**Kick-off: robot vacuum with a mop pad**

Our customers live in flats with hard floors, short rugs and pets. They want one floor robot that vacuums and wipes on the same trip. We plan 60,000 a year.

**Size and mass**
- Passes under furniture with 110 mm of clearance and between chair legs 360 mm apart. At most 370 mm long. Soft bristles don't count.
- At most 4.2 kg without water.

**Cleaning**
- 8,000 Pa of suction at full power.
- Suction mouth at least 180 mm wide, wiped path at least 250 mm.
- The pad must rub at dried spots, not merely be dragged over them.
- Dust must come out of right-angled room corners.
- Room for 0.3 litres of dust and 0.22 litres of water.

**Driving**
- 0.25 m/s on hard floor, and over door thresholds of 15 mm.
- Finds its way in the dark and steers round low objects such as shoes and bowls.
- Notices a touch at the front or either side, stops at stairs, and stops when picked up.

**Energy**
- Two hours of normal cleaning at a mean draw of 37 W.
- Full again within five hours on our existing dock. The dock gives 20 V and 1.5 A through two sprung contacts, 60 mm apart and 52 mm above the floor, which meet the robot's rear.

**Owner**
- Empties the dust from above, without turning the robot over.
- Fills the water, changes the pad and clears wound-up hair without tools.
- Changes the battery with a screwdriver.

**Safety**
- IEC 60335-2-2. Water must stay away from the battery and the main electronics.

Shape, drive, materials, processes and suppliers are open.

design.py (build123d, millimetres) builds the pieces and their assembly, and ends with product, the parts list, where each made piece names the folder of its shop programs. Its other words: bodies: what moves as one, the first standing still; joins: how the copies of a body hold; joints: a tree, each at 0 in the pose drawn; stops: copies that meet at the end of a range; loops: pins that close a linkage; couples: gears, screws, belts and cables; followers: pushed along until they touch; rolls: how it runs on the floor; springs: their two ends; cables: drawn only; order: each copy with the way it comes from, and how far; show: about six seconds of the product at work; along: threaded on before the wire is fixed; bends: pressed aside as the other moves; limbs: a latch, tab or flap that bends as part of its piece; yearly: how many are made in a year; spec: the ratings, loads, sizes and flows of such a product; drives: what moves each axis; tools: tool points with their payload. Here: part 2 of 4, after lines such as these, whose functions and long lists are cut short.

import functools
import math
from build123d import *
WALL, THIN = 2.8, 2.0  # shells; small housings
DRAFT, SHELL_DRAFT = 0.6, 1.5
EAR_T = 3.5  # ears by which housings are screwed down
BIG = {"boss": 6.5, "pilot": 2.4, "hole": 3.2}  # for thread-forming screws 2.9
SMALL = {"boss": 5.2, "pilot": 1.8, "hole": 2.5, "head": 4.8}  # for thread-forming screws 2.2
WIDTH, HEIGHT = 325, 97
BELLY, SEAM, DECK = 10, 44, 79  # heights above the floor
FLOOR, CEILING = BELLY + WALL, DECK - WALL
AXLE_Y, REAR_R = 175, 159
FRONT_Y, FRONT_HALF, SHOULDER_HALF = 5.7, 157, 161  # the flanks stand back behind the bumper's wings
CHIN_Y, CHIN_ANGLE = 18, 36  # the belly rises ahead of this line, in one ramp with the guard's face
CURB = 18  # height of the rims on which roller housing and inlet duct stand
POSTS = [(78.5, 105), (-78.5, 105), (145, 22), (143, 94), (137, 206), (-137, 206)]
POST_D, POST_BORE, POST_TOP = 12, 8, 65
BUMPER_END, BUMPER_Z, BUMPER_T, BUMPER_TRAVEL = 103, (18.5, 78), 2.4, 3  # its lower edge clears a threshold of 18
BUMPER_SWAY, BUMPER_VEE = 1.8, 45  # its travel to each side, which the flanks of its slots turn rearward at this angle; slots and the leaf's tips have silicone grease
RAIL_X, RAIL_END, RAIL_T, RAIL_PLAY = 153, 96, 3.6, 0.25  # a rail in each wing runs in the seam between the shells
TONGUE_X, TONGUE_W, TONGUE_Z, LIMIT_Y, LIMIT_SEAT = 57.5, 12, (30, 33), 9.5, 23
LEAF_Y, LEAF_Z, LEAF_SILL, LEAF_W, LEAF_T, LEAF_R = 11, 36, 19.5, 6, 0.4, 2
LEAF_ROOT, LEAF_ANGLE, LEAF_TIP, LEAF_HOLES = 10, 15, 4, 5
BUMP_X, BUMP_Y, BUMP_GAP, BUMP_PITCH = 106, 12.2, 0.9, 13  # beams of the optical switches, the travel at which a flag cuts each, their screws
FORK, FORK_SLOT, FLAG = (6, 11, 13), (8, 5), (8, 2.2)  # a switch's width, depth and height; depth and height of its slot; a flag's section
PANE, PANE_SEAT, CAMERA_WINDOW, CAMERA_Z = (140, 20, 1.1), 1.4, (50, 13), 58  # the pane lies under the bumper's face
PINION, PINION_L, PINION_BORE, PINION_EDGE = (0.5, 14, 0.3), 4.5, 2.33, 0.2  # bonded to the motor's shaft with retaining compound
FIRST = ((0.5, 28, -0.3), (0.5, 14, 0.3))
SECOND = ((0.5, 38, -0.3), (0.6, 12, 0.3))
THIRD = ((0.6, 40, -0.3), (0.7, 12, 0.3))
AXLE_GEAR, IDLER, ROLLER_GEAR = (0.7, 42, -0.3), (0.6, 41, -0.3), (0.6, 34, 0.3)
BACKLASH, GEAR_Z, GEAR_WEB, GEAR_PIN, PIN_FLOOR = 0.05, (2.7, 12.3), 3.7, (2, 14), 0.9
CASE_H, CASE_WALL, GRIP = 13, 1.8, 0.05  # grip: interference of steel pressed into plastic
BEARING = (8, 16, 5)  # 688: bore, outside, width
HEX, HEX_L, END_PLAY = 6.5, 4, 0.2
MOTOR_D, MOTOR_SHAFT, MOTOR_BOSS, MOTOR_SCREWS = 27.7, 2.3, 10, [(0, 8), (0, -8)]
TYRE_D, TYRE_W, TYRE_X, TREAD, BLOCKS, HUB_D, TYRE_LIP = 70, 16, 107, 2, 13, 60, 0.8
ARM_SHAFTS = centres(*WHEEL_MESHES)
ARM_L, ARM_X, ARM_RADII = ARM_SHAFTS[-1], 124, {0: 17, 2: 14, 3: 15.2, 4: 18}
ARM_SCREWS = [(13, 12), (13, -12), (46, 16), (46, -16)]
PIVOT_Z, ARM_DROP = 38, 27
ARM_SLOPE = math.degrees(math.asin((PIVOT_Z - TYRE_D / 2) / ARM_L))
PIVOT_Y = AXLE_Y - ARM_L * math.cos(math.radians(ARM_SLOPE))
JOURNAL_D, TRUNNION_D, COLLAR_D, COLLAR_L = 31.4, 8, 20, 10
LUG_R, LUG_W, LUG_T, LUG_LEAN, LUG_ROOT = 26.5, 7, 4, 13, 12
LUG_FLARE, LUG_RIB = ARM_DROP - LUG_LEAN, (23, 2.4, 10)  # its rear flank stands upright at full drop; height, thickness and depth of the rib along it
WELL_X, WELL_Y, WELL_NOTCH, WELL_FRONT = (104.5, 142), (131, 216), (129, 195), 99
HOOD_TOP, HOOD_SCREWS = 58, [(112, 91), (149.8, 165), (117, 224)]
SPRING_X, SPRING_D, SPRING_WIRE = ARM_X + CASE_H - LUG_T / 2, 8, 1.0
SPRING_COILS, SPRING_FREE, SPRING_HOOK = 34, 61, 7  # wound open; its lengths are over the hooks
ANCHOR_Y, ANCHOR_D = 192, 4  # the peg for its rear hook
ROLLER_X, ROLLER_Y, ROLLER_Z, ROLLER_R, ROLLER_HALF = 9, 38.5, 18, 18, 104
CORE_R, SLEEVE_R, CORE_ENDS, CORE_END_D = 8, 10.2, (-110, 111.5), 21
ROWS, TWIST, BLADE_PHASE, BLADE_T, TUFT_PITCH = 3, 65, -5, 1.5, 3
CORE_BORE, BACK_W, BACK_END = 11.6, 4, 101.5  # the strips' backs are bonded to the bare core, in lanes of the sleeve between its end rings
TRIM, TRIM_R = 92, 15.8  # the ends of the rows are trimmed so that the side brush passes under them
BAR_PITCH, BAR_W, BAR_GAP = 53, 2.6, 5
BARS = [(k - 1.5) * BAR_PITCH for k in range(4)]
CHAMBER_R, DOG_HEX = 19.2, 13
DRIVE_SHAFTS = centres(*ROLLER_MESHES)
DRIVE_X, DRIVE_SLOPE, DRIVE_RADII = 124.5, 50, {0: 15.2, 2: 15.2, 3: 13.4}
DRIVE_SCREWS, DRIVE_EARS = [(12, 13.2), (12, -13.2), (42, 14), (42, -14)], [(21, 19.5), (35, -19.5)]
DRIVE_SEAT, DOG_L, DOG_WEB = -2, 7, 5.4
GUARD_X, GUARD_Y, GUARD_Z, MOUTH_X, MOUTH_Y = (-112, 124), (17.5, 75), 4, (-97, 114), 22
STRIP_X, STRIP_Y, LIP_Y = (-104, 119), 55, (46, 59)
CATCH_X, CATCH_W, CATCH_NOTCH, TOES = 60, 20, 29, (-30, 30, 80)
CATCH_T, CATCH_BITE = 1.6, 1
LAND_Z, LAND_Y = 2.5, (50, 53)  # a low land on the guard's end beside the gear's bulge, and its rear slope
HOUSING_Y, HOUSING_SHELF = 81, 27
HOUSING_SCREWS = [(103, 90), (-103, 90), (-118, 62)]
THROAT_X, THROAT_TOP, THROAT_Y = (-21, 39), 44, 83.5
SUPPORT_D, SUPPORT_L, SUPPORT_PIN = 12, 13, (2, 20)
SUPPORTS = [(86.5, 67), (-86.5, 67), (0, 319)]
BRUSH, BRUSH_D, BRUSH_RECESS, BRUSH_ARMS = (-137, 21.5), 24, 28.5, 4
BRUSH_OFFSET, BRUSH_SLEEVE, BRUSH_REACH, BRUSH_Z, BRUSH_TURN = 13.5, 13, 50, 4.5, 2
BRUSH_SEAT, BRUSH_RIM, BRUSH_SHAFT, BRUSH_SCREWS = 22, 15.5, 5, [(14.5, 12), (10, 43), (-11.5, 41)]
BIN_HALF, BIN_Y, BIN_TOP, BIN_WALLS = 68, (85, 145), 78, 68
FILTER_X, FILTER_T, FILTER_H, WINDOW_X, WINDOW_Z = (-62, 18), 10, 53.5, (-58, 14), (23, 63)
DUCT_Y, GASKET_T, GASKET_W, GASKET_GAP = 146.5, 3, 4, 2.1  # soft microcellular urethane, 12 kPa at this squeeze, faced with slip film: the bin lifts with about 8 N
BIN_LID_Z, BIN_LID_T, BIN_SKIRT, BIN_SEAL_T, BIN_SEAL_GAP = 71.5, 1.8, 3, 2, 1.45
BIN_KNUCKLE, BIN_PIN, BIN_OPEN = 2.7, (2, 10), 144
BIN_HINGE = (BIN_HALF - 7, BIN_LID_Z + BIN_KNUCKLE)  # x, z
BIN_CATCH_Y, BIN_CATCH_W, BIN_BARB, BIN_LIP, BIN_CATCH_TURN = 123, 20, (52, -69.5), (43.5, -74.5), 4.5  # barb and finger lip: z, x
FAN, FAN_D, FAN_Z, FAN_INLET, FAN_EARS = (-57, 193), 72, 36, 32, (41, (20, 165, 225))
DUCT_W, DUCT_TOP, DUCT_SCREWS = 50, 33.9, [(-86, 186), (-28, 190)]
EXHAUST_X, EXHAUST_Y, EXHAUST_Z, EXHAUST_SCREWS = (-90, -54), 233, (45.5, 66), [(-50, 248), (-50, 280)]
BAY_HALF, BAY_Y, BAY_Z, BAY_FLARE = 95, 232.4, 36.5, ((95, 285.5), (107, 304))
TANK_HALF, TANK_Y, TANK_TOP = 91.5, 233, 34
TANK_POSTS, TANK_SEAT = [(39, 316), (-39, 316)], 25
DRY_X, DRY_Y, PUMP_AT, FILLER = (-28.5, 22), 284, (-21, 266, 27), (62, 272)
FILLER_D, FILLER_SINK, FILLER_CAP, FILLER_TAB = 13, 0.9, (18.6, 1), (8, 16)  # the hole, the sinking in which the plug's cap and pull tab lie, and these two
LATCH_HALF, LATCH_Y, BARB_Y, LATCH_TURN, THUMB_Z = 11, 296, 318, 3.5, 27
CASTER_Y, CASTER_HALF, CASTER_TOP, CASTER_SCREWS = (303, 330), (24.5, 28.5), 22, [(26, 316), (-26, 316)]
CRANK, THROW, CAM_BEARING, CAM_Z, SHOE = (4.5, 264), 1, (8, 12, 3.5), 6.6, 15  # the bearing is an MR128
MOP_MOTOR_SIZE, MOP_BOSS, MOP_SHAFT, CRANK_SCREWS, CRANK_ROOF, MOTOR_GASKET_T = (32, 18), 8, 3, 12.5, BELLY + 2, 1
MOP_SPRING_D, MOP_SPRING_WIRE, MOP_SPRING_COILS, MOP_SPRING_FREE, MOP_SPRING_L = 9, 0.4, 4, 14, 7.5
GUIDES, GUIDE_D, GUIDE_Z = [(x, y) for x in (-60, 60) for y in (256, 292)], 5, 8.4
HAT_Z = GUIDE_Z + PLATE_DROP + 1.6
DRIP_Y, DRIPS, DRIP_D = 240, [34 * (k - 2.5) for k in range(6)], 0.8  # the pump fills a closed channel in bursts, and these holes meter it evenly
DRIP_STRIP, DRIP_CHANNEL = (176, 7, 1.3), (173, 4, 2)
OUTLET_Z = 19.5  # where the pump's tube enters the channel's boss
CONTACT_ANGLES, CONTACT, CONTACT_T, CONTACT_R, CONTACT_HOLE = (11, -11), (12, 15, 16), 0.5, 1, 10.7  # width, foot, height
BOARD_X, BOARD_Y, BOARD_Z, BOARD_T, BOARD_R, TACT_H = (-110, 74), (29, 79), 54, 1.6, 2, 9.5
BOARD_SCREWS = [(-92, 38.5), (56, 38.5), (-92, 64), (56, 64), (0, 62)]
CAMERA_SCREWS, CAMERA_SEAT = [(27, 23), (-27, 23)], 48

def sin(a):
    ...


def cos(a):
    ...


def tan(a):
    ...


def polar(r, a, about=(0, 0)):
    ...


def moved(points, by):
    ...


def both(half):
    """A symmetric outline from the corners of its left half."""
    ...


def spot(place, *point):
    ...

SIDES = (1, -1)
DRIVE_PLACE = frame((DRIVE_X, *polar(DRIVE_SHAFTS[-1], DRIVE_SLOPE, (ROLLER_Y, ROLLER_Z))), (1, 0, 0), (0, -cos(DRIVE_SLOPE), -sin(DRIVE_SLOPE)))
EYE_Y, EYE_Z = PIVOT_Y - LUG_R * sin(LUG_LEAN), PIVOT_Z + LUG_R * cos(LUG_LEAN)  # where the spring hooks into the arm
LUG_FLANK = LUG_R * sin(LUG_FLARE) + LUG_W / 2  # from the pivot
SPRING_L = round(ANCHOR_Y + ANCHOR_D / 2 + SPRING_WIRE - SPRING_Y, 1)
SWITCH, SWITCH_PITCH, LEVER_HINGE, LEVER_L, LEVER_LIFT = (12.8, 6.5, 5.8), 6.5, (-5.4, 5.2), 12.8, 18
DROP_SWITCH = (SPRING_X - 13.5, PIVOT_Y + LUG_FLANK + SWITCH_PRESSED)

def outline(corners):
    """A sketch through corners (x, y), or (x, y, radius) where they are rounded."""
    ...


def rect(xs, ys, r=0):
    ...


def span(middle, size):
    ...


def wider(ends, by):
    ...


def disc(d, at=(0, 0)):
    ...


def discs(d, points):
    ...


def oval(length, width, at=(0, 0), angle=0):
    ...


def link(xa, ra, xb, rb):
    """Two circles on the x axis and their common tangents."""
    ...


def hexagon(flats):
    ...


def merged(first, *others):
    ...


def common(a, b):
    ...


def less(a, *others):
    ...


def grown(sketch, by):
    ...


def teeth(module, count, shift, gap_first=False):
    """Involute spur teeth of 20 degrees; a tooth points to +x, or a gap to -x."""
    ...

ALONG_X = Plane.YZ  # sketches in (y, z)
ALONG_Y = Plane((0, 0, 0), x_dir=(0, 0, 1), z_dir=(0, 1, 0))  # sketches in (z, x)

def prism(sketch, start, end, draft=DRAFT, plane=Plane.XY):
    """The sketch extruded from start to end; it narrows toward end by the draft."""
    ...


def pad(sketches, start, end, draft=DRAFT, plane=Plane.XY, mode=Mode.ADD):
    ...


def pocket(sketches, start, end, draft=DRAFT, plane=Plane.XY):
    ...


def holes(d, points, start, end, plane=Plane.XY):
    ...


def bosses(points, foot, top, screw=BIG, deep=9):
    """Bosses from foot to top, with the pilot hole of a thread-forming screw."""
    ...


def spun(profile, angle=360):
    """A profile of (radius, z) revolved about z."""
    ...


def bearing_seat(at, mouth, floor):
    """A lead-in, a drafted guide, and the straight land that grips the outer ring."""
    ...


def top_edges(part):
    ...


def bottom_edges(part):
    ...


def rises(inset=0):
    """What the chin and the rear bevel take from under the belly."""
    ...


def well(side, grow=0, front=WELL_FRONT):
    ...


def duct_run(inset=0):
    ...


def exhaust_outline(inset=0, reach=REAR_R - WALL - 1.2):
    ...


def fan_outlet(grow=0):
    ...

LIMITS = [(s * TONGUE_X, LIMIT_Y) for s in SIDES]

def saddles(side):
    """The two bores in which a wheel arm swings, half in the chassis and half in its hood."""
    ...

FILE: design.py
# Bumper

@functools.cache
def bumper_skin(inset=0):
    with BuildPart() as skin:
        pad(rect(wider(BUMPER_Z, -inset), span(0, WIDTH - 2 * inset)), BUMPER_END, inset, plane=ALONG_Y)
        fillet(skin.faces().sort_by(Axis.Y)[0].edges().filter_by(Axis.Z), 9 - inset)
        fillet([e for e in skin.edges() if abs(e.tangent_at(0.5).Z) < 0.5 and e.center().Y < BUMPER_END - 1], 2.8 - inset)
    return skin.part


def limit_slots(start):
    """Each slot is a diamond: it centres the bumper on its screw at both stops, and turns a push from the side into travel to the rear."""
    knee = -BUMPER_SWAY * tan(BUMPER_VEE)
    reach = outline(both([(0, 0), (BUMPER_SWAY, knee), (0, -BUMPER_TRAVEL)]))
    slot = Face(reach.outer_wire().offset_2d(1.1))
    return [prism(Pos(*at) * slot, start, TONGUE_Z[1] + 1, 0) for at in LIMITS]


def make_bumper():
    room = outline(both([(FRONT_HALF + 1.3, BUMPER_T + 0.7, 4), (FRONT_HALF + 2.4, BUMPER_END + 1)]))
    with BuildPart() as bumper:
        add(bumper_skin())
        add(bumper_skin(BUMPER_T), mode=Mode.SUBTRACT)
        pocket(room, *wider(BUMPER_Z, 1), 0)
        # Rails that carry it, tongues that limit its travel, flags of the switches, seat of the pane
        add([prism(rect(span(SEAM, RAIL_T), sorted((s * RAIL_X, s * WIDTH))), 1, RAIL_END, plane=ALONG_Y) & bumper_skin(1.2) for s in SIDES])
        pad([rect((TONGUE_Z[0] + 0.4, TONGUE_Z[1] + 0.4), span(s * TONGUE_X, TONGUE_W)) for s in SIDES], 1, LIMIT_Y + 4, plane=ALONG_Y)
        add(limit_slots(TONGUE_Z[0] - 1), mode=Mode.SUBTRACT)
        pad([rect(span(SEAM + FORK[2] / 2, FLAG[1]), span(s * BUMP_X, FLAG[0])) for s in SIDES], 1, BUMP_Y - BUMP_GAP, plane=ALONG_Y)
        pocket(oval(PANE[0] + 0.3, PANE[1] + 0.3, (CAMERA_Z, 0), 90), -1, PANE_SEAT, 0, ALONG_Y)
        pocket(rect(span(CAMERA_Z, CAMERA_WINDOW[1]), span(0, CAMERA_WINDOW[0]), 4), 0, BUMPER_T + 1, 0, ALONG_Y)
    return bumper.part


def make_camera_pane():
    with BuildPart() as pane:
        pad(oval(*PANE[:2]), 0, PANE[2], 0)
        pad(rect(*[span(0, size - 0.4) for size in CAMERA_WINDOW], 3.8), 0, -0.8, 0)
    return pane.part


def leaf_wing():
    """Length of a wing between its bends' corners, such that the tip's crown reaches the bumper."""
    crown = (LEAF_R + LEAF_T) * (1 / cos(LEAF_ANGLE) - 1)
    return (LEAF_Y - BUMPER_T - LEAF_T / cos(LEAF_ANGLE) + crown) / sin(LEAF_ANGLE)


def make_bumper_spring():
    knee = polar(leaf_wing(), LEAF_ANGLE, (LEAF_ROOT, 0))
    tip = polar(LEAF_TIP, -LEAF_ANGLE, knee)
    lower = [(LEAF_ROOT, 0, LEAF_R + LEAF_T), (*knee, LEAF_R), tip]
    upper = [polar(LEAF_T, 90 - LEAF_ANGLE, tip), (knee[0], knee[1] + LEAF_T / cos(LEAF_ANGLE), LEAF_R + LEAF_T), (LEAF_ROOT - LEAF_T * tan(LEAF_ANGLE / 2), LEAF_T, LEAF_R)]
    with BuildPart() as leaf:
        pad(outline(both(lower + upper)), -LEAF_W / 2, LEAF_W / 2, 0, ALONG_X)
        holes(SMALL["hole"], [(0, s * LEAF_HOLES) for s in SIDES], -1, 1)
    return leaf.part


def make_charging_contact():
    (wide, foot, high), t = CONTACT, CONTACT_T
    with BuildPart() as contact:
        pad(outline([(-foot, 0), (0, 0, CONTACT_R + t), (0, high), (-t, high), (-t, t, CONTACT_R), (-foot, t)]), -wide / 2, wide / 2, 0, ALONG_X)
        holes(SMALL["hole"], [(0, -CONTACT_HOLE)], -1, 1)
    return contact.part


# Gears

def make_pinion():
    bore, tip = PINION_BORE / 2, PINION[0] * (PINION[1] / 2 + 1 + PINION[2])
    with BuildPart() as pinion:
        add(spun([(bore + PINION_EDGE, 0), (tip - PINION_EDGE, 0), (tip + 0.1, PINION_EDGE + 0.1), (tip + 0.1, PINION_L), (bore, PINION_L), (bore, PINION_EDGE)]))
        pad(teeth(*PINION), 0, PINION_L, 0, mode=Mode.INTERSECT)
    return pinion.part


def compound_gear(wheel, pinion):
    """A wheel and a pinion in one, running on a pin."""
    long = GEAR_Z[1] - GEAR_Z[0]
    root = wheel[0] * (wheel[1] / 2 - 1.25 + wheel[2])
    with BuildPart() as gear:
        pad(teeth(*wheel, gap_first=True), 0, GEAR_WEB, 0)
        pad(teeth(*pinion), GEAR_WEB, long, 0)
        pocket(less(disc(2 * root - 3), disc(5.6)), 0, GEAR_WEB / 2, 3)
        pocket(disc(GEAR_PIN[0] + 0.1), 0, long, 0)
    return gear.part


def make_first_gear():
    return compound_gear(*FIRST)


def make_second_gear():
    return compound_gear(*SECOND)


def make_third_gear():
    return compound_gear(*THIRD)


def make_idler():
    long = GEAR_Z[1] - GEAR_Z[0]
    with BuildPart() as gear:
        pad(teeth(*IDLER), long - 5, long, 0)
        pad(disc(5.4), long - 5, 0)
        pocket(less(disc(19.5), disc(5.4)), long, long - 3, 3)
        pocket(disc(GEAR_PIN[0] + 0.1), 0, long, 0)
    return gear.part


def output_gear(gear, shoulder, seat_end, stub=False):
    """The last gear of a train with its shaft, which ends in a hexagon; z is that of the gear case."""
    face, root = 7, gear[0] * (gear[1] / 2 - 1.25 + gear[2])
    with BuildPart() as out:
        pad(teeth(*gear, gap_first=True), face, GEAR_Z[1], 0)
        pad(disc(BEARING[0] + 2.2), face, shoulder)
        pad(disc(BEARING[0] + GRIP), shoulder, seat_end, 0)
        pad(hexagon(HEX), seat_end, seat_end - HEX_L, 0)
        chamfer(bottom_edges(out), 0.4)
        pocket(less(disc(2 * root - 3.6), disc(BEARING[0] + 1)), GEAR_Z[1], face + 2.2, 3)
        if stub:
            pad(disc(BEARING[0] - 1), GEAR_Z[1], CASE_H + THIN, 0)
            pad(less(disc(BEARING[1] + 2.4), disc(BEARING[1] - 0.4)), face, shoulder + 0.4, 2)  # keeps grease in and hair out
        pocket(disc(4.2), CASE_H + THIN, seat_end + 7, 1)
        holes(BIG["pilot"], [(0, 0)], seat_end - HEX_L, seat_end + 5.5)
    return out.part


def make_axle_gear():
    return output_gear(AXLE_GEAR, THIN, -COLLAR_L)


def make_roller_gear():
    return output_gear(ROLLER_GEAR, DRIVE_SEAT + BEARING[2], DRIVE_SEAT, stub=True)


# Gear cases: z = 0 is the motor's face, x runs along the shafts

def case_outline(shafts, radii, screws, inset=0):
    stations = [(shafts[k], r - inset) for k, r in radii.items()]
    body = merged(*[link(*a, *b) for a, b in zip(stations, stations[1:])])
    return less(body, *discs(SMALL["boss"], screws))[0] if inset else merged(body, *discs(SMALL["boss"] + 1.2, screws))


def case_insides(shafts, radii, screws):
    """Hollows the case in hand, and gives it the seats of motor and pins."""
    pins = [(x, 0) for x in shafts[1:-1]]
    pocket(case_outline(shafts, radii, screws, CASE_WALL), CASE_H, THIN)
    pad(discs(4.6, pins), THIN, GEAR_Z[0] - 0.15, 0)
    holes(GEAR_PIN[0] - 0.03, pins, PIN_FLOOR, GEAR_Z[0])
    holes(MOTOR_BOSS + 0.1, [(0, 0)], 0, THIN)
    holes(2.8, MOTOR_SCREWS, 0, THIN)
    holes(SMALL["pilot"], screws, CASE_H, CASE_H - 10)


def case_cover(shafts, radii, screws, inset):
    pins = [(x, 0) for x in shafts[1:-1]]
    with BuildPart() as cover:
        pad(grown(case_outline(shafts, radii, screws), -inset), 0, THIN, 0)
        pad(discs(4.6, pins), 0, GEAR_Z[1] + 0.15 - CASE_H, 0)
        pad(discs(5, pins), THIN, THIN + 1, 0)
        holes(GEAR_PIN[0] + 0.05, pins, -0.6, PIN_FLOOR + GEAR_PIN[1] + 0.1 - CASE_H)
        holes(SMALL["hole"], screws, 0, THIN)
    return cover.part


def make_left_arm():
    lean, axle = 90 + LUG_LEAN + ARM_SLOPE, (ARM_L, 0)
    sleeve = ARM_X - WELL_X[0] - 0.3
    with BuildPart() as arm:
        pad(case_outline(ARM_SHAFTS, ARM_RADII, ARM_SCREWS), CASE_H, 0, 1)
        # The spring's lug flares into the case, and a rib ties it down the wall and works the drop switch
        pad(Rot(0, 0, lean) * link(LUG_ROOT, LUG_W / 2 + (LUG_R - LUG_ROOT) * sin(LUG_FLARE), LUG_R, LUG_W / 2), CASE_H, CASE_H - LUG_T)
        pad(Rot(0, 0, lean + LUG_FLARE) * rect((LUG_ROOT, LUG_RIB[0]), (-LUG_FLANK, LUG_RIB[1] - LUG_FLANK)), CASE_H, CASE_H - LUG_RIB[2])
        pocket(rect(span(ARM_SHAFTS[3], 1.4), (-ARM_RADII[3] - 2, 0.6 - ARM_RADII[3])), 0, CASE_H, 1)  # the seam across its underside
        pad(disc(JOURNAL_D + 2), 0, -sleeve, 1)
        pad(disc(JOURNAL_D), -sleeve, -sleeve - WALL - 0.5)
        pocket(disc(MOTOR_D + 0.9), -sleeve - WALL - 0.5, 0)
        pad(disc(COLLAR_D, axle), 0, -COLLAR_L, 1)
        case_insides(ARM_SHAFTS, ARM_RADII, ARM_SCREWS)
        bearing_seat(axle, THIN, THIN - BEARING[2])
        bearing_seat(axle, -COLLAR_L, BEARING[2] - COLLAR_L)
        pocket(disc(BEARING[1] - 1.8, axle), THIN - BEARING[2], BEARING[2] - COLLAR_L, 5)
        holes(2.2, [polar(LUG_R, lean)], CASE_H, CASE_H - LUG_T)
    return arm.part


def make_right_arm():
    with BuildPart() as arm:
        add(make_left_arm().mirror(Plane.XZ))
    return arm.part


def make_arm_cover():
    shoulder = WELL_X[1] - ARM_X - CASE_H - 0.3
    with BuildPart() as cover:
        add(case_cover(ARM_SHAFTS, ARM_RADII, ARM_SCREWS, 0))
        pad(disc(TRUNNION_D + 2.4), THIN, shoulder)
        pad(disc(TRUNNION_D), shoulder, shoulder + WALL + 0.6)
        pad(rect((TRUNNION_D / 2, ARM_SCREWS[2][0]), span(0, 1.6)), THIN, shoulder - 0.3, 0)
        holes(TRUNNION_D - 3.6, [(0, 0)], shoulder + WALL + 0.6, THIN)
    return cover.part


def hub_skin():
    return prism(disc(HUB_D), TYRE_LIP, TYRE_W - TYRE_LIP)


def make_wheel_hub():  # z = 0 is the tyre's inboard face
    seat = ARM_X - COLLAR_L - TYRE_X
    with BuildPart() as hub:
        add(hub_skin())
        pocket(disc(HUB_D - 4.2), TYRE_W - TYRE_LIP, 3.5)
        pocket(disc(HUB_D - 4.2), TYRE_LIP, 1.5, 0)
        pad(less(disc(COLLAR_D + 4.4), disc(COLLAR_D + 1)), 3.3, TYRE_W - 3)  # labyrinth against hair
        pad([Rot(0, 0, 60 * k) * rect((COLLAR_D / 2 + 1.4, HUB_D / 2 - 1.4), span(0, 1.3)) for k in range(6)], 3.3, TYRE_W - 6)
        pad(disc(BEARING[0] + 2.6), 3.3, seat - END_PLAY)  # its screw clamps it on the axle's end, clear of the bearing
        pocket(hexagon(HEX + 0.12), seat, seat - HEX_L)
        holes(BIG["hole"], [(0, 0)], 1.5, seat - HEX_L)
    return hub.part


def make_tyre():
    r, step = TYRE_D / 2, 360 / BLOCKS
    with BuildPart() as tyre:
        for row, edge in enumerate((0, TYRE_W)):
            gaps = [Rot(0, 0, step * (k + row / 2)) * outline([(r - TREAD, -2.1), (r + 1, -2.9), (r + 1, 2.9), (r - TREAD, 2.1)]) for k in range(BLOCKS)]
            pad(less(disc(TYRE_D), *gaps), TYRE_W / 2, edge, 1)
        add(hub_skin(), mode=Mode.SUBTRACT)
        pocket(disc(HUB_D - 2.4), 0, TYRE_W, 0)
    return tyre.part


def hood_skin(inset=0):
    """The wheel's hood as a solid: flat over the arm, arched over the tyre."""
    grow = THIN - inset
    with BuildPart() as skin:
        pad(disc(TYRE_D + 3.6 + 2 * grow, (AXLE_Y, TYRE_D / 2)), 0, WIDTH, 0, ALONG_X)
        pad(rect(wider((WELL_X[0], ARM_X + 1), grow), (WELL_FRONT, WELL_Y[1] + 5)), PIVOT_Z, DECK, mode=Mode.INTERSECT)
        pad(well(1, grow), PIVOT_Z, HOOD_TOP - inset)
    return skin.part


def make_left_hood():
    stop = PIVOT_Y + LUG_FLANK
    ears = [oval(14, 8, (x + dx, y + dy), 90 * bool(dy)) for (x, y), (dx, dy) in zip(HOOD_SCREWS, ((0, 3), (-3, 0), (0, -3)))]
    with BuildPart() as hood:
        add(hood_skin())
        pad(ears, PIVOT_Z, PIVOT_Z + EAR_T, 1)
        add(hood_skin(THIN), mode=Mode.SUBTRACT)
        holes(BIG["hole"], HOOD_SCREWS, PIVOT_Z, PIVOT_Z + EAR_T)
        add(saddles(1), mode=Mode.SUBTRACT)
        pocket(discs(POST_D + 0.5, [POSTS[3], POSTS[4]]), PIVOT_Z, HOOD_TOP + 1)
        # The arm's lug swings in this slot and stops at its rear end; the rib is the upper stop
        pocket(merged(rect(span(SPRING_X, LUG_T + 1.2), (EYE_Y - LUG_W / 2 - 0.7, stop)), rect((ARM_X + CASE_H - LUG_RIB[2] - 0.6, SPRING_X), (EYE_Y + 1.5, stop))), HOOD_TOP + 1, HOOD_TOP - 3, 0)
        pad(rect((ARM_X + 5, ARM_X + CASE_H + THIN), span(AXLE_Y, 2)), HOOD_TOP - 1, TYRE_D / 2 + ARM_RADII[4], 0)
        # Peg for the spring's hook, which lies on the peg's ribs; pins for the drop switch
        pad(disc(ANCHOR_D, (SPRING_X, ANCHOR_Y)), HOOD_TOP - 1, EYE_Z + 4.5)
        pad(rect(span(SPRING_X, 10), span(ANCHOR_Y, WALL)), HOOD_TOP - 1, EYE_Z - SPRING_WIRE / 2)
        pad([rect(span(SPRING_X + s * 4.2, 1.6), (ANCHOR_Y, ANCHOR_Y + 3.2)) for s in SIDES], HOOD_TOP - 1, EYE_Z - SPRING_WIRE / 2)
        pad(discs(2 + GRIP, [(DROP_SWITCH[0] + s * SWITCH_PITCH / 2, DROP_SWITCH[1]) for s in SIDES]), HOOD_TOP, HOOD_TOP + SWITCH[2] - 1, 0)
    return hood.part


def make_right_hood():
    with BuildPart() as hood:
        add(make_left_hood().mirror(Plane.YZ))
    return hood.part


def make_wheel_spring():  # a hidden tension spring, its coils drawn as a tube
    r = (SPRING_D - SPRING_WIRE) / 2
    with BuildPart() as spring:
        pad(less(disc(SPRING_D), disc(SPRING_D - 2 * SPRING_WIRE)), SPRING_HOOK, SPRING_L - SPRING_HOOK, 0)
        for end, way in ((0, 1), (SPRING_L, -1)):
            middle = end + way * SPRING_D / 2
            with BuildLine(Plane.XZ) as hook:
                ThreePointArc((r, middle), (0, middle - way * r), (-r, middle))
                TangentArc((-r, middle), (SPRING_WIRE / 2 - r, end + way * (SPRING_HOOK + SPRING_WIRE)), tangent=(0, way))
            with BuildSketch(Plane.XY.offset(middle)), Locations((r, 0)):
                Circle(SPRING_WIRE / 2)
            sweep(path=hook.line)
    return spring.part


def make_support_roller():
    r, half = SUPPORT_D / 2, SUPPORT_L / 2
    with BuildPart() as roller:
        with BuildSketch(Plane.XZ):
            with BuildLine():
                crown = ThreePointArc((r - 1.5, -half), (r, 0), (r - 1.5, half))
                Polyline(crown @ 1, (SUPPORT_PIN[0] / 2 + 0.1, half), (SUPPORT_PIN[0] / 2 + 0.1, -half), crown @ 0)
            make_face()
        revolve(axis=Axis.Z)
        for side in SIDES:
            pocket(less(disc(SUPPORT_D - 4.6), disc(4.4)), side * half, side, 1)
    return roller.part


# Roller: z = 0 is the apex of its V, x points to the floor

def socket_cores(reach):
    """The core's two bores, with the bearing's seat at one end and the drive's hexagon at the other."""
    idle, drive = CORE_ENDS
    r, floor, plug = (BEARING[1] - GRIP) / 2, idle + BEARING[2] + 0.3, disc(CORE_END_D + 4)
    seat = spun([(0, idle), (r + 0.4, idle), (r + 0.03, idle + 0.4), (r, floor - 2.8), (r, floor), (0, floor)])
    return [prism(plug, idle, idle - reach, 0).fuse(seat, prism(disc(CORE_BORE), floor, -1)),
            prism(plug, drive, drive + reach, 0).fuse(prism(hexagon(DOG_HEX + 0.3), drive, drive - 6), prism(disc(CORE_BORE), drive - 6, 1))]


def core_skin():
    r, end = CORE_END_D / 2, ROLLER_HALF
    return spun([(0, CORE_ENDS[0]), (r, CORE_ENDS[0]), (r, -end), (CORE_R, 0.2 - end), (CORE_R, end - 0.2), (r, end), (r, CORE_ENDS[1]), (0, CORE_ENDS[1])])


def make_roller_core():
    with BuildPart() as core:
        add(core_skin())
        add(socket_cores(1), mode=Mode.SUBTRACT)
    return core.part


def wound(sketch, apex, half=ROLLER_HALF):
    """A sketch wound to a V along the roller, turned by apex at its middle."""
    halves = [Solid.extrude_linear_with_rotation(Rot(0, 0, apex) * sketch, (0, 0, 0), (0, 0, s * half), s * TWIST * half / ROLLER_HALF) for s in SIDES]
    return halves[0].fuse(halves[1])


def make_roller_blades():
    step, t = 360 / ROWS, BLADE_T / 2
    blades = [Rot(0, 0, step * k) * outline([(CORE_R - 1, -t - 0.2), (ROLLER_R - 0.1, -t + 0.2), (ROLLER_R - 0.1, t - 0.2), (CORE_R - 1, t + 0.2)]) for k in range(ROWS)]
    lane = outline([(CORE_R - 1, -BACK_W / 2 - 0.05), (SLEEVE_R + 1, -BACK_W / 2 - 0.3), (SLEEVE_R + 1, BACK_W / 2 + 0.3), (CORE_R - 1, BACK_W / 2 + 0.05)])
    lanes = [Rot(0, 0, step * k - TWIST - BLADE_PHASE) * lane for k in range(ROWS)]
    with BuildPart() as sleeve:
        add(wound(less(merged(disc(2 * SLEEVE_R), *blades), *lanes)[0], BLADE_PHASE))
        add([prism(disc(CORE_END_D), s * BACK_END, s * ROLLER_HALF, 0) for s in SIDES])
        add(core_skin(), mode=Mode.SUBTRACT)
        add([prism(less(disc(3 * ROLLER_R), disc(2 * SLEEVE_R + 0.6))[0], *span(z, BAR_GAP), 0) for z in BARS], mode=Mode.SUBTRACT)
        add([prism(less(disc(3 * ROLLER_R), disc(2 * TRIM_R))[0], s * TRIM, s * (ROLLER_HALF + 1), 0) for s in SIDES], mode=Mode.SUBTRACT)
    return sleeve.part


def make_bristle_strip():  # its bristles are drawn as the floor bends them, 1 shorter than trimmed
    count = int((BACK_END - TUFT_PITCH / 2) / TUFT_PITCH)
    tufts = [z for k in range(-count, count + 1) if min(abs((z := k * TUFT_PITCH) - bar) for bar in BARS) > BAR_W / 2 + 1.7]
    fan = lambda tip: prism(outline([(SLEEVE_R - 0.5, -0.9), (SLEEVE_R + 0.3, -1), (tip - 0.2, -2.5), (tip - 0.05, 0), (tip - 0.2, 2.5), (SLEEVE_R + 0.3, 1), (SLEEVE_R - 0.5, 0.9)]), *span(0, TUFT_PITCH - 0.2), 0)
    with BuildPart() as strip:
        add(wound(less(rect((CORE_R - 1, SLEEVE_R), span(0, BACK_W)), disc(2 * CORE_R + 0.06))[0], -TWIST, BACK_END - 0.2))
        add([Pos(0, 0, z) * Rot(0, 0, TWIST * (abs(z) / ROLLER_HALF - 1)) * fan(TRIM_R if abs(z) > TRIM - TUFT_PITCH / 2 else ROLLER_R) for z in tufts])
    return strip.part


def make_roller_cap():
    with BuildPart() as cap:
        r, foot = CHAMBER_R - 0.3, ROLLER_Z - GUARD_Z - THIN - 0.1
        wedge = outline([(-r - 2, -r - 4), (-6, -r - 1), (foot, -9), (foot, 9), (-6, r + 1), (-r - 2, r + 4)])
        plate = lambda inset: common(disc(2 * (r - inset)), grown(wedge, -inset))
        pad(plate(0), 0, -3, 0)
        pocket(less(plate(1.6), disc(BEARING[0])), -3, -1.6, 0)
        pad(disc(BEARING[0] + 2.2), 0, 0.8, 0)
        pad(disc(BEARING[0] + GRIP), 0.8, 0.8 + BEARING[2], 0)
        holes(4.4, [(0, 0)], -3, BEARING[2] - 1)
    return cap.part


def make_drive_dog():  # z = 0 lies on the bearing
    with BuildPart() as dog:
        pad(disc(BEARING[0] + 2.4), 0, 1.6, 0)
        pad(hexagon(DOG_HEX), 1.6, DOG_L)
        chamfer(top_edges(dog), 0.6)
        pocket(hexagon(HEX + 0.1), 0, 4, 0)
        holes(6, [(0, 0)], DOG_L, DOG_WEB)
        holes(BIG["hole"], [(0, 0)], 4, DOG_WEB)
    return dog.part


def make_roller_gear_case():
    output = (DRIVE_SHAFTS[-1], 0)
    with BuildPart() as case:
        pad(case_outline(DRIVE_SHAFTS, DRIVE_RADII, DRIVE_SCREWS), 0, CASE_H)
        pad([oval(14, 7.5, (x, y - math.copysign(3.25, y)), 90) for x, y in DRIVE_EARS], 0, 3, 0)
        case_insides(DRIVE_SHAFTS, DRIVE_RADII, DRIVE_SCREWS)
        pad(disc(COLLAR_D, output), 0, DRIVE_SEAT - 1, 1.5)
        pad(disc(COLLAR_D - 0.4, output), THIN, DRIVE_SEAT + BEARING[2], 5)
        bearing_seat(output, DRIVE_SEAT + BEARING[2], DRIVE_SEAT)
        pocket(disc(BEARING[1] - 1.8, output), DRIVE_SEAT, DRIVE_SEAT - 1, 5)
        holes(BIG["hole"], DRIVE_EARS, 0, 3)
    return case.part


def make_roller_gear_cover():
    with BuildPart() as cover:
        add(case_cover(DRIVE_SHAFTS, DRIVE_RADII, DRIVE_SCREWS, 0.1))
        holes(BEARING[0] - 0.85, [(DRIVE_SHAFTS[-1], 0)], 0, THIN)
    return cover.part


def throat_window(grow=0):
    return rect(wider((HOUSING_SHELF + 0.5, THROAT_TOP), grow), wider(THROAT_X, grow), 4 + grow)


def throat_core(start):
    return prism(throat_window(start / 100 - THROAT_Y / 100), start, ROLLER_Y + 4, plane=ALONG_Y)


def drive_ears():
    return [spot(DRIVE_PLACE, *p)[1:] for p in DRIVE_EARS]


def ear_outlines():
    return [outline([(y - 3.6, CURB + 2), (y + 3.6, CURB + 2), (y + 3.1, z + 3.1, 3), (y - 3.1, z + 3.1, 3)]) for y, z in drive_ears()]


@functools.cache
def housing_skin(inset=0):
    r = CHAMBER_R + CASE_WALL - inset
    with BuildPart() as skin:
        pad(disc(2 * r, (ROLLER_Y, ROLLER_Z)), -WIDTH, WIDTH, 0, ALONG_X)
        pad(rect((-WIDTH, WIDTH), (ROLLER_Y + CHAMBER_R + CASE_WALL if inset else ROLLER_Y, HOUSING_Y - inset)), CURB, HOUSING_SHELF - inset)
        pad(rect(wider((GUARD_X[0] - 1, DRIVE_X - 0.1), -inset), (0, THROAT_Y)), CURB, SEAM, mode=Mode.INTERSECT)
    return skin.part


def make_roller_housing():
    with BuildPart() as housing:
        add(housing_skin())
        pad(rect(wider(THROAT_X, THIN + 0.2), (ROLLER_Y + 1.5, HOUSING_Y + 1)), HOUSING_SHELF - THIN, THROAT_TOP + THIN)
        pad(rect(wider(THROAT_X, GASKET_W + 0.4), (HOUSING_Y - 0.4, THROAT_Y)), CURB, THROAT_TOP + GASKET_W)
        pad([oval(18, 8, (x, y - 5), 90) if y > HOUSING_Y else oval(14, 8, (x + 3, y)) for x, y in HOUSING_SCREWS], CURB, CURB + EAR_T, 1)
        bosses(BOARD_SCREWS[:-1], CURB + 2, BOARD_Z, deep=10)
        holes(3.6, BOARD_SCREWS[:-1], CURB, BOARD_Z - 11.5)
        bosses(BOARD_SCREWS[-1:], THROAT_TOP + 1, BOARD_Z, deep=8.5)
        bosses(CAMERA_SCREWS, CURB + 2, CAMERA_SEAT, SMALL, 14.5)
        lean = prism(rect((DRIVE_X - 9, DRIVE_X + 5), (0, THROAT_Y)), CURB, BOARD_Z)
        add([prism(ear, DRIVE_X - 10, DRIVE_X, 0, ALONG_X) & lean for ear in ear_outlines()])
        add([prism(rect((DRIVE_X - 7, DRIVE_X - 2.2), span(y, 3.4)), CURB, z - 3) for y, z in drive_ears()], mode=Mode.SUBTRACT)
        add(housing_skin(CASE_WALL), mode=Mode.SUBTRACT)
        add(throat_core(THROAT_Y), mode=Mode.SUBTRACT)
        holes(BIG["pilot"], drive_ears(), DRIVE_X, DRIVE_X - 7, ALONG_X)
        holes(COLLAR_D + 0.2, [(ROLLER_Y, ROLLER_Z)], DRIVE_X - 4, DRIVE_X + 1, ALONG_X)
        holes(BIG["hole"], HOUSING_SCREWS, CURB, CURB + 4)
    return housing.part


def barrel_room(at):
    """The opening round a support roller."""
    return common(disc(SUPPORT_D + 4.3, at), rect(span(at[0], SUPPORT_L + 0.8), span(at[1], SUPPORT_D + 1.2)))


def pin_seats(points):
    return [prism(disc(SUPPORT_PIN[0], (y, SUPPORT_D / 2)), *span(x, SUPPORT_PIN[1] + 0.4), 0, ALONG_X) for x, y in points]


def chin_z(y):
    return BELLY + (CHIN_Y - y) * tan(CHIN_ANGLE)


def chin_y(z):
    return CHIN_Y + (BELLY - z) / tan(CHIN_ANGLE)


def guard_skin():
    (front, rear), top = GUARD_Y, CURB - 0.2
    with BuildPart() as skin:
        pad(outline([(front, top), (front + 0.1, chin_z(front + 0.1)), (chin_y(GUARD_Z), GUARD_Z, 3), (rear - 4, GUARD_Z), (rear - 0.2, GUARD_Z + 4), (rear, top)]), -WIDTH, WIDTH, 0, ALONG_X)
        land = [(chin_y(GUARD_Z + 1), GUARD_Z + 1), (chin_y(LAND_Z), LAND_Z, 3), (LAND_Y[0], LAND_Z), (LAND_Y[1], GUARD_Z), (LAND_Y[1], GUARD_Z + 1)]
        pad(outline(land), MOUTH_X[1], WIDTH, 0, ALONG_X)
        pad(rect(GUARD_X, wider(GUARD_Y, 2)), top, 0, mode=Mode.INTERSECT)
    return skin.part

def guard_room():
    """The lower half of the roller's chamber, and the shelf behind its rear wall."""
    floor, back, end = GUARD_Z + THIN, ROLLER_Y + CHAMBER_R, GUARD_Y[1] + 8
    with BuildPart() as room:
        pad(disc(2 * CHAMBER_R, (ROLLER_Y, ROLLER_Z)), -WIDTH, WIDTH, 0, ALONG_X)
        pad(rect((-WIDTH, WIDTH), (ROLLER_Y, back)), ROLLER_Z + 1, floor)
        pad(rect((-WIDTH, WIDTH), (back + CASE_WALL, end)), ROLLER_Z + 1, floor + THIN)
        pad(rect(wider(GUARD_X, -1.3), (0, end + 2)), CURB + 0.8, floor, mode=Mode.INTERSECT)
        pocket(outline([(CHIN_Y, chin_z(CHIN_Y) + THIN), (ROLLER_Y, chin_z(ROLLER_Y) + THIN), (CHIN_Y, chin_z(ROLLER_Y))]), -WIDTH, WIDTH, 0, ALONG_X)
    return room.part


def make_guard():
    (front, rear), floor, top = GUARD_Y, GUARD_Z + THIN, CURB - 0.2
    back = ROLLER_Y + CHAMBER_R
    with BuildPart() as guard:
        add(guard_skin())
        add(guard_room(), mode=Mode.SUBTRACT)
        # The mouth between its bars, and the step that takes the lip strip
        edges = [MOUTH_X[0], *[ROLLER_X + b + s * BAR_W / 2 for b in BARS for s in (-1, 1)], MOUTH_X[1]]
        pocket([rect(edges[k:k + 2], (MOUTH_Y, STRIP_Y)) for k in range(0, len(edges), 2)], 0, BELLY, 0)
        pocket(merged(rect(wider(STRIP_X, 0.2), (STRIP_Y - 0.2, rear + 1)), rect(MOUTH_X, (LIP_Y[0] + 7, rear))), 0, floor, 0)
        pocket(rect(wider(STRIP_X, 0.2), (rear - 5.2, rear + 1)), 0, top, 0)
        web = less(outline([(MOUTH_Y - 0.8, floor + 2.8), (MOUTH_Y + 2, floor), (back + 0.5, floor), (back + 0.5, floor + 2.8)]), disc(2 * SLEEVE_R + 1.2, (ROLLER_Y, ROLLER_Z)))[0]
        add([prism(web, *span(ROLLER_X + b, BAR_W), 0, ALONG_X) for b in BARS])
        pocket([barrel_room(p) for p in SUPPORTS[:2]], 0, BELLY + 3, 0)
        add(pin_seats(SUPPORTS[:2]), mode=Mode.SUBTRACT)
        pocket(rect((GUARD_X[1] - 3, GUARD_X[1] + 1), span(ROLLER_Y, COLLAR_D + 3)), top + 1, floor + 1.5, 3)
        # Toes at the front, two sprung catches at the rear, and the rib that keeps the roller's cap in place
        pad([rect(span(x, 12), (front - 1.5, front + 1)) for x in TOES], top, top - THIN, 0)
        t, barb = CATCH_T, rear + 2.2 + CATCH_BITE
        catch = [(rear - 5.2 - t, floor + 1), (rear - 4.9 - t, CURB + 6, 2), (rear + 1.6, CURB + 6, 2), (rear + 1.8, FLOOR + 3.6), (barb, FLOOR + 0.5), (barb, FLOOR + 0.1), (rear + 1.9, FLOOR + 0.1),
                 (rear + 1.8, floor + 1), (rear + 1.9 - t, floor + 1), (rear + 1.6 - t, CURB + 6 - t, 1), (rear - 4.9, CURB + 6 - t, 1), (rear - 5.2, floor + 1)]
        add([prism(outline(catch), *span(s * CATCH_X, CATCH_W), 0, ALONG_X) for s in SIDES])
        pad(rect(wider((ROLLER_X + CORE_ENDS[0] - 4.5,) * 2, 0.8), span(ROLLER_Y, 20)), floor, floor + 3, 0)
    return guard.part


def lip_strip_skin():
    rear, top = GUARD_Y[1], BELLY + 0.5
    with BuildPart() as skin:
        pad(outline([(STRIP_Y, GUARD_Z), (rear - 4, GUARD_Z), (rear - 0.2, GUARD_Z + 4), (rear - 0.2, top), (STRIP_Y, top)]), *STRIP_X, 0, ALONG_X)
        pad(rect(STRIP_X, wider(GUARD_Y, 2)), top, 0, mode=Mode.INTERSECT)
    return skin.part


def make_lip_strip():
    rear, top = GUARD_Y[1], GUARD_Z + THIN
    with BuildPart() as strip:
        add(lip_strip_skin())
        pocket(outline([(0, top), (rear - 4.5, top), (rear - 1.9, GUARD_Z + 4.6), (rear - 1.65, BELLY + 1), (0, BELLY + 1)]), -WIDTH, WIDTH, 0, ALONG_X)
        pocket(rect(MOUTH_X, (STRIP_Y - 1, LIP_Y[1])), GUARD_Z - 1, GUARD_Z + 1, 0)
        pocket([rect(span(s * CATCH_X, CATCH_NOTCH), (rear - 5.5, rear + 4), 2.5) for s in SIDES], BELLY + 1, 0)
        pocket([barrel_room(p) for p in SUPPORTS[:2]], BELLY + 1, GUARD_Z - 1)
        add(pin_seats(SUPPORTS[:2]), mode=Mode.SUBTRACT)
        pocket([rect(span(x, SUPPORT_PIN[1] - 0.6), span(y, 1.3)) for x, y in SUPPORTS[:2]], 0, top, 0)
    return strip.part


def make_floor_lip():
    with BuildPart() as lip:
        pad(outline([(LIP_Y[0], 0), (STRIP_Y, GUARD_Z - 0.7), (LIP_Y[1], GUARD_Z), (LIP_Y[1], GUARD_Z + 1), (STRIP_Y, GUARD_Z + 1), (LIP_Y[0], 1)]), *MOUTH_X, 0, ALONG_X)
    return lip.part


# Side brush: its origin is on the axis, at the height of its arms

def arm_turns():
    return [Rot(0, 0, BRUSH_TURN + 360 * k / BRUSH_ARMS) * Pos(BRUSH_OFFSET, 0) for k in range(BRUSH_ARMS)]


def make_side_tuft():
    sections = [(BRUSH_SLEEVE - 7, 0, 1.1, 1.1), (BRUSH_SLEEVE + 1.5, 0, 1.1, 1.1), (BRUSH_SLEEVE + 8, -1.9, 1.4, 0.9), (BRUSH_REACH - 13, -3.1, 2.3, 0.7), (BRUSH_REACH, 0.6 - BRUSH_Z, 4.2, 0.6)]
    with BuildPart() as tuft:
        for s, z, wide, high in sections:
            with BuildSketch(Plane.XZ.offset(s)):
                with Locations((0, z)):
                    Ellipse(wide, high)
        loft(ruled=True)
    return tuft.part


def make_brush_hub():
    """A cone that rides up a threshold; each arm winds down from its rim on a stalk that gives way."""
    r, top, rim = BRUSH_D / 2, BRUSH_SEAT - THIN - 3 - BRUSH_Z, BRUSH_RIM - BRUSH_Z
    outer = BRUSH_RECESS / 2 - 0.35
    band = spun([(r + 0.05, -1), (outer, -1), (outer, top), (r - 1, top), (r - 1, rim - 0.6), (r + 0.05, rim - 0.6)])
    slant = prism(outline([(-4, -1), (2, -1), (9.5, top), (3, top)]), -6, 2, 0, ALONG_X)
    with BuildPart() as hub:
        add(spun([(0, 0.3), (2.5, 0.3, 3), (r, rim), (r - 0.1, top), (r - 1.9, top), (r - 2, rim + 0.6), (4, 5), (0, 5)]))
        pad(disc(BRUSH_SHAFT + 4.5), 4.5, top)
        pocket(rect(span(0, BRUSH_SHAFT + 0.1), span(0, BRUSH_SHAFT + 0.1)), top, top - 9, 0)
        pad([rect(span(s * (BRUSH_SHAFT / 2 + 0.1), 1), span(0, 3)) for s in SIDES], top - 4.7, top - 6.3, 0)  # click into the shaft's grooves
        add([band & (turn * slant) for turn in arm_turns()])
        add([turn * prism(disc(4), -BRUSH_SLEEVE, 2.5, 0, ALONG_Y) for turn in arm_turns()])
        add([turn * prism(disc(2.2), -BRUSH_SLEEVE, 7 - BRUSH_SLEEVE, 0, ALONG_Y) for turn in arm_turns()], mode=Mode.SUBTRACT)
    return hub.part


# Air path: roller chamber, throat, flap, bin, filter, inlet duct, fan, exhaust duct, slots in the rear wall

def bin_outline(inset=0):
    return rect(span(0, 2 * (BIN_HALF - inset)), wider(BIN_Y, -inset), 5 - inset)


def bin_lean(z):
    """How far the bin's wall has leant in at that height."""
    return (BIN_TOP - z) * tan(DRAFT)


def filter_window(grow=0):
    return rect(wider(WINDOW_Z, grow), wider(WINDOW_X, grow), 2 + grow)


def flap_pegs():
    return [(THROAT_TOP + 7, ROLLER_X + 20 * k) for k in (-1, 0, 1)]


def bin_cores(reach):
    """What the front and the rear slide cut: inlet, filter window, the flap's holes and the holes of the lid's hinge."""
    eye = disc(BIN_PIN[0] + 0.15, BIN_HINGE[::-1])
    front = [prism(s, BIN_Y[0] - reach, BIN_Y[0] + 3, 0, ALONG_Y) for s in [throat_window(), *discs(3, flap_pegs()), eye]]
    return front, [prism(s, BIN_Y[1] + reach, BIN_Y[1] - 3, 0, ALONG_Y) for s in [filter_window(), eye]]


def bin_pin_cores(reach):
    return [prism(disc(BIN_PIN[0] - GRIP, BIN_HINGE[::-1]), y - way * reach, y + way * BIN_PIN[1], 0, ALONG_Y) for y, way in zip(BIN_Y, SIDES)]


def filter_face(z):
    """The filter's front at that height: it leans with the bin's rear wall, and squeezes a gasket against it."""
    return BIN_Y[1] - THIN - bin_lean(z) - GASKET_GAP - FILTER_T


def make_bin():
    floor, face, rest = FLOOR + THIN, filter_face(FLOOR + THIN) - 0.02, BIN_LID_Z - BIN_SKIRT
    with BuildPart() as bin_:
        pad(bin_outline(), BIN_TOP, FLOOR)
        fillet(bottom_edges(bin_), 2.5)
        pocket(bin_outline(THIN), BIN_TOP, floor)
        # Rails of the filter; the lid rests on them and on a rib
        (x0, x1), t, rear, side = FILTER_X, 2.6, BIN_Y[1] - 1.1, 1.1 - BIN_HALF
        rail = [(x1 + t, rear), (x1, rear), (x1, face), (x1 - 3, face), (x1 - 3, face - t), (x1 + t, face - t)]
        step = [(side, face - t), (x0 + 3, face - t), (x0 + 3, face), (x0, face), (x0, face + 1.2), (side, face + 1.2)]
        pad([outline(rail), outline(step), rect(span(side + 2.5, 5), span(BIN_Y[0] + 10, t))], floor - 0.2, rest)
        # Barb of the lid's catch, and the notch through which the catch leaves the bin
        (z, tip), wall = BIN_BARB, 0.6 - BIN_HALF
        pad(outline([(z, wall), (z, tip), (z + 0.8, tip), (z + 8, wall)]), *span(BIN_CATCH_Y, BIN_CATCH_W / 2 - 2), 0, ALONG_Y)
        pocket(rect(span(-BIN_HALF, 8), span(BIN_CATCH_Y, BIN_CATCH_W + 0.8)), BIN_TOP, BIN_LID_Z)
        add([core for cores in bin_cores(1) for core in cores], mode=Mode.SUBTRACT)
    return bin_.part


def make_bin_lid():
    under, top, middle = BIN_LID_Z, BIN_LID_Z + BIN_LID_T, sum(BIN_Y) / 2 - 6
    (x, z), r, edge = BIN_HINGE, BIN_KNUCKLE, bin_outline(THIN + 0.25)
    with BuildPart() as lid:
        pad(edge, under, top, 0)
        knuckle = outline([(top - 0.5, x - r - 0.05), (z + r, x - r, r - 0.1), (z + r, x + r, r - 0.1), (top - 0.5, x + r + 0.05)])
        add([prism(knuckle, y, y + way * (BIN_PIN[1] + 1.5), 0, ALONG_Y) & prism(edge, top - 1, BIN_TOP, 0) for y, way in zip(BIN_Y, SIDES)])
        add(bin_pin_cores(1), mode=Mode.SUBTRACT)
        # Catch: a loop that hangs outside the bin's end wall; a finger under its lip frees it with about 8 N and lifts the lid
        (barb, _), (low, tip), inner = BIN_BARB, BIN_LIP, -BIN_HALF - 0.2
        loop = outline([(top, inner + 3), (under, inner + 3), (under, inner, 0.3), (low + 4.5, inner - 0.25), (low, tip + 1.6), (low, tip), (low + 1, tip), (low + 5.5, inner - 2.2), (top, inner - 1.9, 2)])
        add(prism(loop, *span(BIN_CATCH_Y, BIN_CATCH_W), 0, ALONG_Y) & prism(rect((tip - 2, 0), span(BIN_CATCH_Y, BIN_CATCH_W)), top, low - 1))
        pocket(rect((tip, inner + 0.6), span(BIN_CATCH_Y, BIN_CATCH_W / 2)), top, barb - 0.1)
        # Skirt for the seal, and the wedge that presses the filter's top on its gasket
        pad(less(bin_outline(THIN + BIN_SEAL_GAP), grown(bin_outline(THIN + BIN_SEAL_GAP), -1.4)), under, under - BIN_SKIRT)
        rest = under - BIN_SKIRT
        face = filter_face(rest - 2) - 0.02
        wedge = outline([(face - 4, under), (face + 0.05, under), (face, rest - 2), (face - 1.6, rest - 6), (face - 3.6, rest - 6)])
        add([prism(wedge, *span(x, 4), 0, ALONG_X) & prism(rect(span(x, 1.7), span(face, 12)), under, under - 12) for x in (*wider(FILTER_X, -8), sum(FILTER_X) / 2)])
        wells = lambda grow: [rect(span(s * 21, 24 + 2 * grow), span(middle, 22 + 2 * grow), 5 + grow) for s in SIDES]
        pad(wells(BIN_LID_T), under, under - 12, 2)
        pocket(wells(0), top, top - 12, 2)
    return lid.part


def make_inlet_flap():  # z = 0 lies on the bin's wall, x points up; drawn shut, the suction bends it open
    with BuildPart() as flap:
        pad(rect((HOUSING_SHELF - 2, THROAT_TOP + 11), wider(THROAT_X, 3), 3), 0, 1, 0)
        pad(discs(3, flap_pegs()), 0, -THIN - 0.05, 0)
        pad(discs(4, flap_pegs()), -THIN - 0.05, -THIN - 0.8, 40)
    return flap.part


def make_throat_gasket():
    with BuildPart() as gasket:
        pad(less(throat_window(GASKET_W), throat_window()), 0, GASKET_T, 0)
    return gasket.part


def make_filter_gasket():
    with BuildPart() as gasket:
        pad(less(filter_window(GASKET_W), filter_window()), 0, GASKET_T, 0)
    return gasket.part


def make_fan_gasket():
    with BuildPart() as gasket:
        pad(less(disc(FAN_INLET + 12), disc(FAN_INLET + 2)), 0, GASKET_T, 0)
    return gasket.part


def plenum_core(start):
    return prism(filter_window(), start, DUCT_Y + 7, 0, ALONG_Y)


def make_inlet_duct():
    with BuildPart() as duct:
        pad(duct_run(), CURB, DUCT_TOP)
        pad(rect(wider(WINDOW_X, GASKET_W - 1.4), (DUCT_Y + 1, DUCT_Y + 9.5)), CURB, WINDOW_Z[1] + THIN)
        pad(rect(wider(WINDOW_X, GASKET_W + 0.5), (DUCT_Y, DUCT_Y + 3)), CURB, WINDOW_Z[1] + GASKET_W)
        pad([oval(12, 8, (x + math.copysign(2, FAN[0] - x), y)) for x, y in DUCT_SCREWS], CURB, CURB + EAR_T, 1)
        pocket(duct_run(THIN), CURB, DUCT_TOP - THIN)
        pocket(rect((FAN[0], WINDOW_X[1]), (DUCT_Y + 1 + THIN, DUCT_Y + 7)), CURB, WINDOW_Z[0] + 1)
        add(plenum_core(DUCT_Y), mode=Mode.SUBTRACT)
        holes(FAN_INLET + 2, [FAN], DUCT_TOP - THIN, DUCT_TOP)
        holes(BIG["hole"], DUCT_SCREWS, CURB, CURB + 4)
    return duct.part


def exhaust_skin():
    return prism(exhaust_outline(), *EXHAUST_Z)


def make_exhaust_duct():
    with BuildPart() as duct:
        add(exhaust_skin())
        pad([oval(12, 8, (x - 2, y)) for x, y in EXHAUST_SCREWS], EXHAUST_Z[0], EXHAUST_Z[0] + 3, 0)
        pocket(exhaust_outline(THIN, REAR_R), EXHAUST_Z[0], EXHAUST_Z[1] - THIN)
        pocket(rect(fan_outlet(0.5), span(EXHAUST_Y, 10)), EXHAUST_Z[0], FAN_Z + 20.3)
        holes(BIG["hole"], EXHAUST_SCREWS, EXHAUST_Z[0], EXHAUST_Z[0] + 3)
    return duct.part


# Tank and mop

def tank_outline(inset=0, half=TANK_HALF):
    (xa, ya), (xb, yb) = BAY_FLARE
    waist = [(half, ya - 1.5), (xa - 0.6, ya + 0.4)] if half == TANK_HALF else [(half, ya + 0.2)]
    front = outline(both([(half, TANK_Y, 4), *waist, (xb - 0.8, yb), (xb - 0.8, AXLE_Y + REAR_R + 5)]))
    return grown(common(front, disc(2 * (REAR_R - 0.3), (0, AXLE_Y))), -inset)


def caster_outline(grow=0, rear=CASTER_Y[1]):
    flare = (CASTER_HALF[1] - CASTER_HALF[0]) / (CASTER_Y[1] - CASTER_Y[0])
    body = outline(both([(CASTER_HALF[0] + grow, CASTER_Y[0] - grow, 1.5), (CASTER_HALF[0] + flare * (rear - CASTER_Y[0]) + grow, rear + grow, 1.5)]))
    return merged(body, *discs(7.6 + 2 * grow, CASTER_SCREWS))


@functools.cache
def tank_skin(inset=0):
    with BuildPart() as skin:
        pad(tank_outline(inset), TANK_TOP, BELLY + inset, SHELL_DRAFT)
        add(rises(inset), mode=Mode.SUBTRACT)
    return skin.part


def crank_screws():
    return [(s * CRANK_SCREWS, 0) for s in SIDES]


def make_tank():
    foot, floor, inside = BELLY + 1, BELLY + THIN, tank_outline(1.3)
    outlet, roof, channel = (PUMP_AT[0], DRIP_Y), HAT_Z + MOP_SPRING_L, BELLY + DRIP_STRIP[2] + DRIP_CHANNEL[2]
    with BuildPart() as tank:
        add(tank_skin())
        add(tank_skin(THIN), mode=Mode.SUBTRACT)
        # Dry rooms for motor and pump, and under the latch
        pad(less(rect(wider(DRY_X, THIN), (TANK_Y + 1.3, DRY_Y + THIN)), rect(DRY_X, (0, DRY_Y))), foot, TANK_TOP)
        pad(common(caster_outline(0.4 + THIN, AXLE_Y + REAR_R), inside), foot, CASTER_TOP + THIN)
        latch = lambda grow, y: rect(span(0, 2 * (LATCH_HALF + grow)), (y, AXLE_Y + REAR_R))
        pad(common(less(latch(4.6, LATCH_Y - 2.6), latch(2.6, LATCH_Y - 0.6))[0], inside), foot, TANK_TOP)
        pad(discs(POST_D, TANK_POSTS), foot, TANK_TOP)  # welded to the lid, so that no water reaches their screws
        pocket(discs(BIG["boss"] + 0.9, TANK_POSTS), TANK_TOP, TANK_SEAT + THIN)
        pad(discs(SMALL["boss"], CASTER_SCREWS), CASTER_TOP + 1, CASTER_TOP + 7.5)
        pad([oval(21.6, 18, p) for p in GUIDES], foot, roof + THIN)
        pad(disc(MOP_MOTOR_SIZE[0] + 4.4, CRANK), foot, CRANK_ROOF + THIN)
        pad(common(rect(span(0, WIDTH), (TANK_Y, DRIP_Y + DRIP_CHANNEL[1] / 2 + 2.2)), inside), foot, channel + THIN)
        pad([rect((DRY_X[0] - 1, PUMP_AT[0] + 8.5), span(PUMP_AT[1] + s * 8, THIN)) for s in SIDES], foot, PUMP_AT[2])
        pocket(rect(span(PUMP_AT[0], 12), span(PUMP_AT[1], 26)), PUMP_AT[2], PUMP_AT[2] - 7, 0)
        pad([rect((DRY_X[0] - 1, PUMP_AT[0] + 4), span(PUMP_AT[1] + s * 14.1, THIN)) for s in SIDES], foot, PUMP_AT[2] - 3)
        pad(less(rect(span(0, 24.4), (TANK_Y + 1.3, TANK_Y + 6.6)), rect(span(0, 20.2), (0, TANK_Y + 4.5)), rect(span(0, 15), (0, DRY_Y))), foot, TANK_TOP - 1)
        pad(disc(5.2, outlet), foot, OUTLET_Z)
        holes(2.5, [outlet], OUTLET_Z, channel + THIN)  # grips the pump's tube
        add(rises(), mode=Mode.SUBTRACT)
        # Underside
        pocket(caster_outline(0.4, AXLE_Y + REAR_R + 2), BELLY - 1, CASTER_TOP)
        # A bridge over the rear support: two cheeks that saddle its pin, and a web that braces them
        pad([rect(span(s * (SUPPORT_PIN[1] / 2 - 1.3), 3.2), span(SUPPORTS[2][1], 7)) for s in SIDES], CASTER_TOP + 1, SUPPORT_D / 2)
        pad(rect(span(0, 30), span(SUPPORTS[2][1], 2.4)), CASTER_TOP + 1, SUPPORT_D + 1)
        add(pin_seats(SUPPORTS[2:]), mode=Mode.SUBTRACT)
        pocket(discs(POST_BORE + 0.2, TANK_POSTS), BELLY, TANK_SEAT)
        holes(BIG["hole"], TANK_POSTS, TANK_SEAT, TANK_SEAT + THIN)
        holes(SMALL["pilot"], CASTER_SCREWS, CASTER_TOP, CASTER_TOP + 6)
        # Wells of the mop's springs with their guide posts, room for the eccentric, the water's channel, the latch room's drain
        pocket([oval(17.6, 14, p) for p in GUIDES], BELLY, roof)
        pad(discs(MOP_SPRING_D - 2 * MOP_SPRING_WIRE - 0.3, GUIDES), roof, roof - 1.2, 0)
        pad(discs(GUIDE_D + 0.1, GUIDES), roof, GUIDE_Z)
        holes(SMALL["pilot"], GUIDES, GUIDE_Z, GUIDE_Z + 9)
        holes(MOP_MOTOR_SIZE[0] - 2, [CRANK], BELLY, CRANK_ROOF)
        holes(MOP_BOSS + 0.2, [CRANK], CRANK_ROOF, CRANK_ROOF + THIN)
        holes(2.3, moved(crank_screws(), CRANK), CRANK_ROOF, CRANK_ROOF + THIN)
        pocket(rect(span(0, DRIP_STRIP[0] + 0.2), span(DRIP_Y, DRIP_STRIP[1] + 0.2), 1.6), BELLY, BELLY + DRIP_STRIP[2], 0)
        pocket(oval(*DRIP_CHANNEL[:2], (0, DRIP_Y)), BELLY + DRIP_STRIP[2], channel, 3)
        holes(1.5, [outlet], channel, channel + THIN)
        holes(2.5, [(0, LATCH_Y + 2)], BELLY, floor)
        # Notches in the rim: contact pads, the pump's grommet, the latch
        pocket(rect(span(0, 16.2), span(TANK_Y, 8)), TANK_TOP, TANK_SEAT)
        pocket(rect(span(PUMP_AT[0], 8.2), span(DRY_Y, 8)), TANK_TOP, PUMP_AT[2] - 4)
        pocket(latch(1.6, AXLE_Y + REAR_R - 6), TANK_TOP, CASTER_TOP + THIN)
    return tank.part


def make_drip_strip():  # closes the water's channel
    with BuildPart() as strip:
        pad(rect(span(0, DRIP_STRIP[0]), span(0, DRIP_STRIP[1]), 1.5), 0, DRIP_STRIP[2], 0)
        holes(DRIP_D, [(x, 0) for x in DRIPS], 0, DRIP_STRIP[2])
    return strip.part


def make_motor_gasket():  # seals the dry room's floor round the mop motor's boss and screws
    with BuildPart() as gasket:
        pad(less(disc(MOP_MOTOR_SIZE[0]), disc(MOP_BOSS), *discs(2, crank_screws())), 0, MOTOR_GASKET_T, 0)
    return gasket.part


def filler_cap(grow=0, nail=0):
    """The plug's cap with its pull tab; the sinking leaves room for a nail behind the tab."""
    return merged(disc(FILLER_CAP[0] + 2 * grow), rect(span(0, FILLER_TAB[0] + 2 * grow), (0, FILLER_TAB[1] + nail), 3))
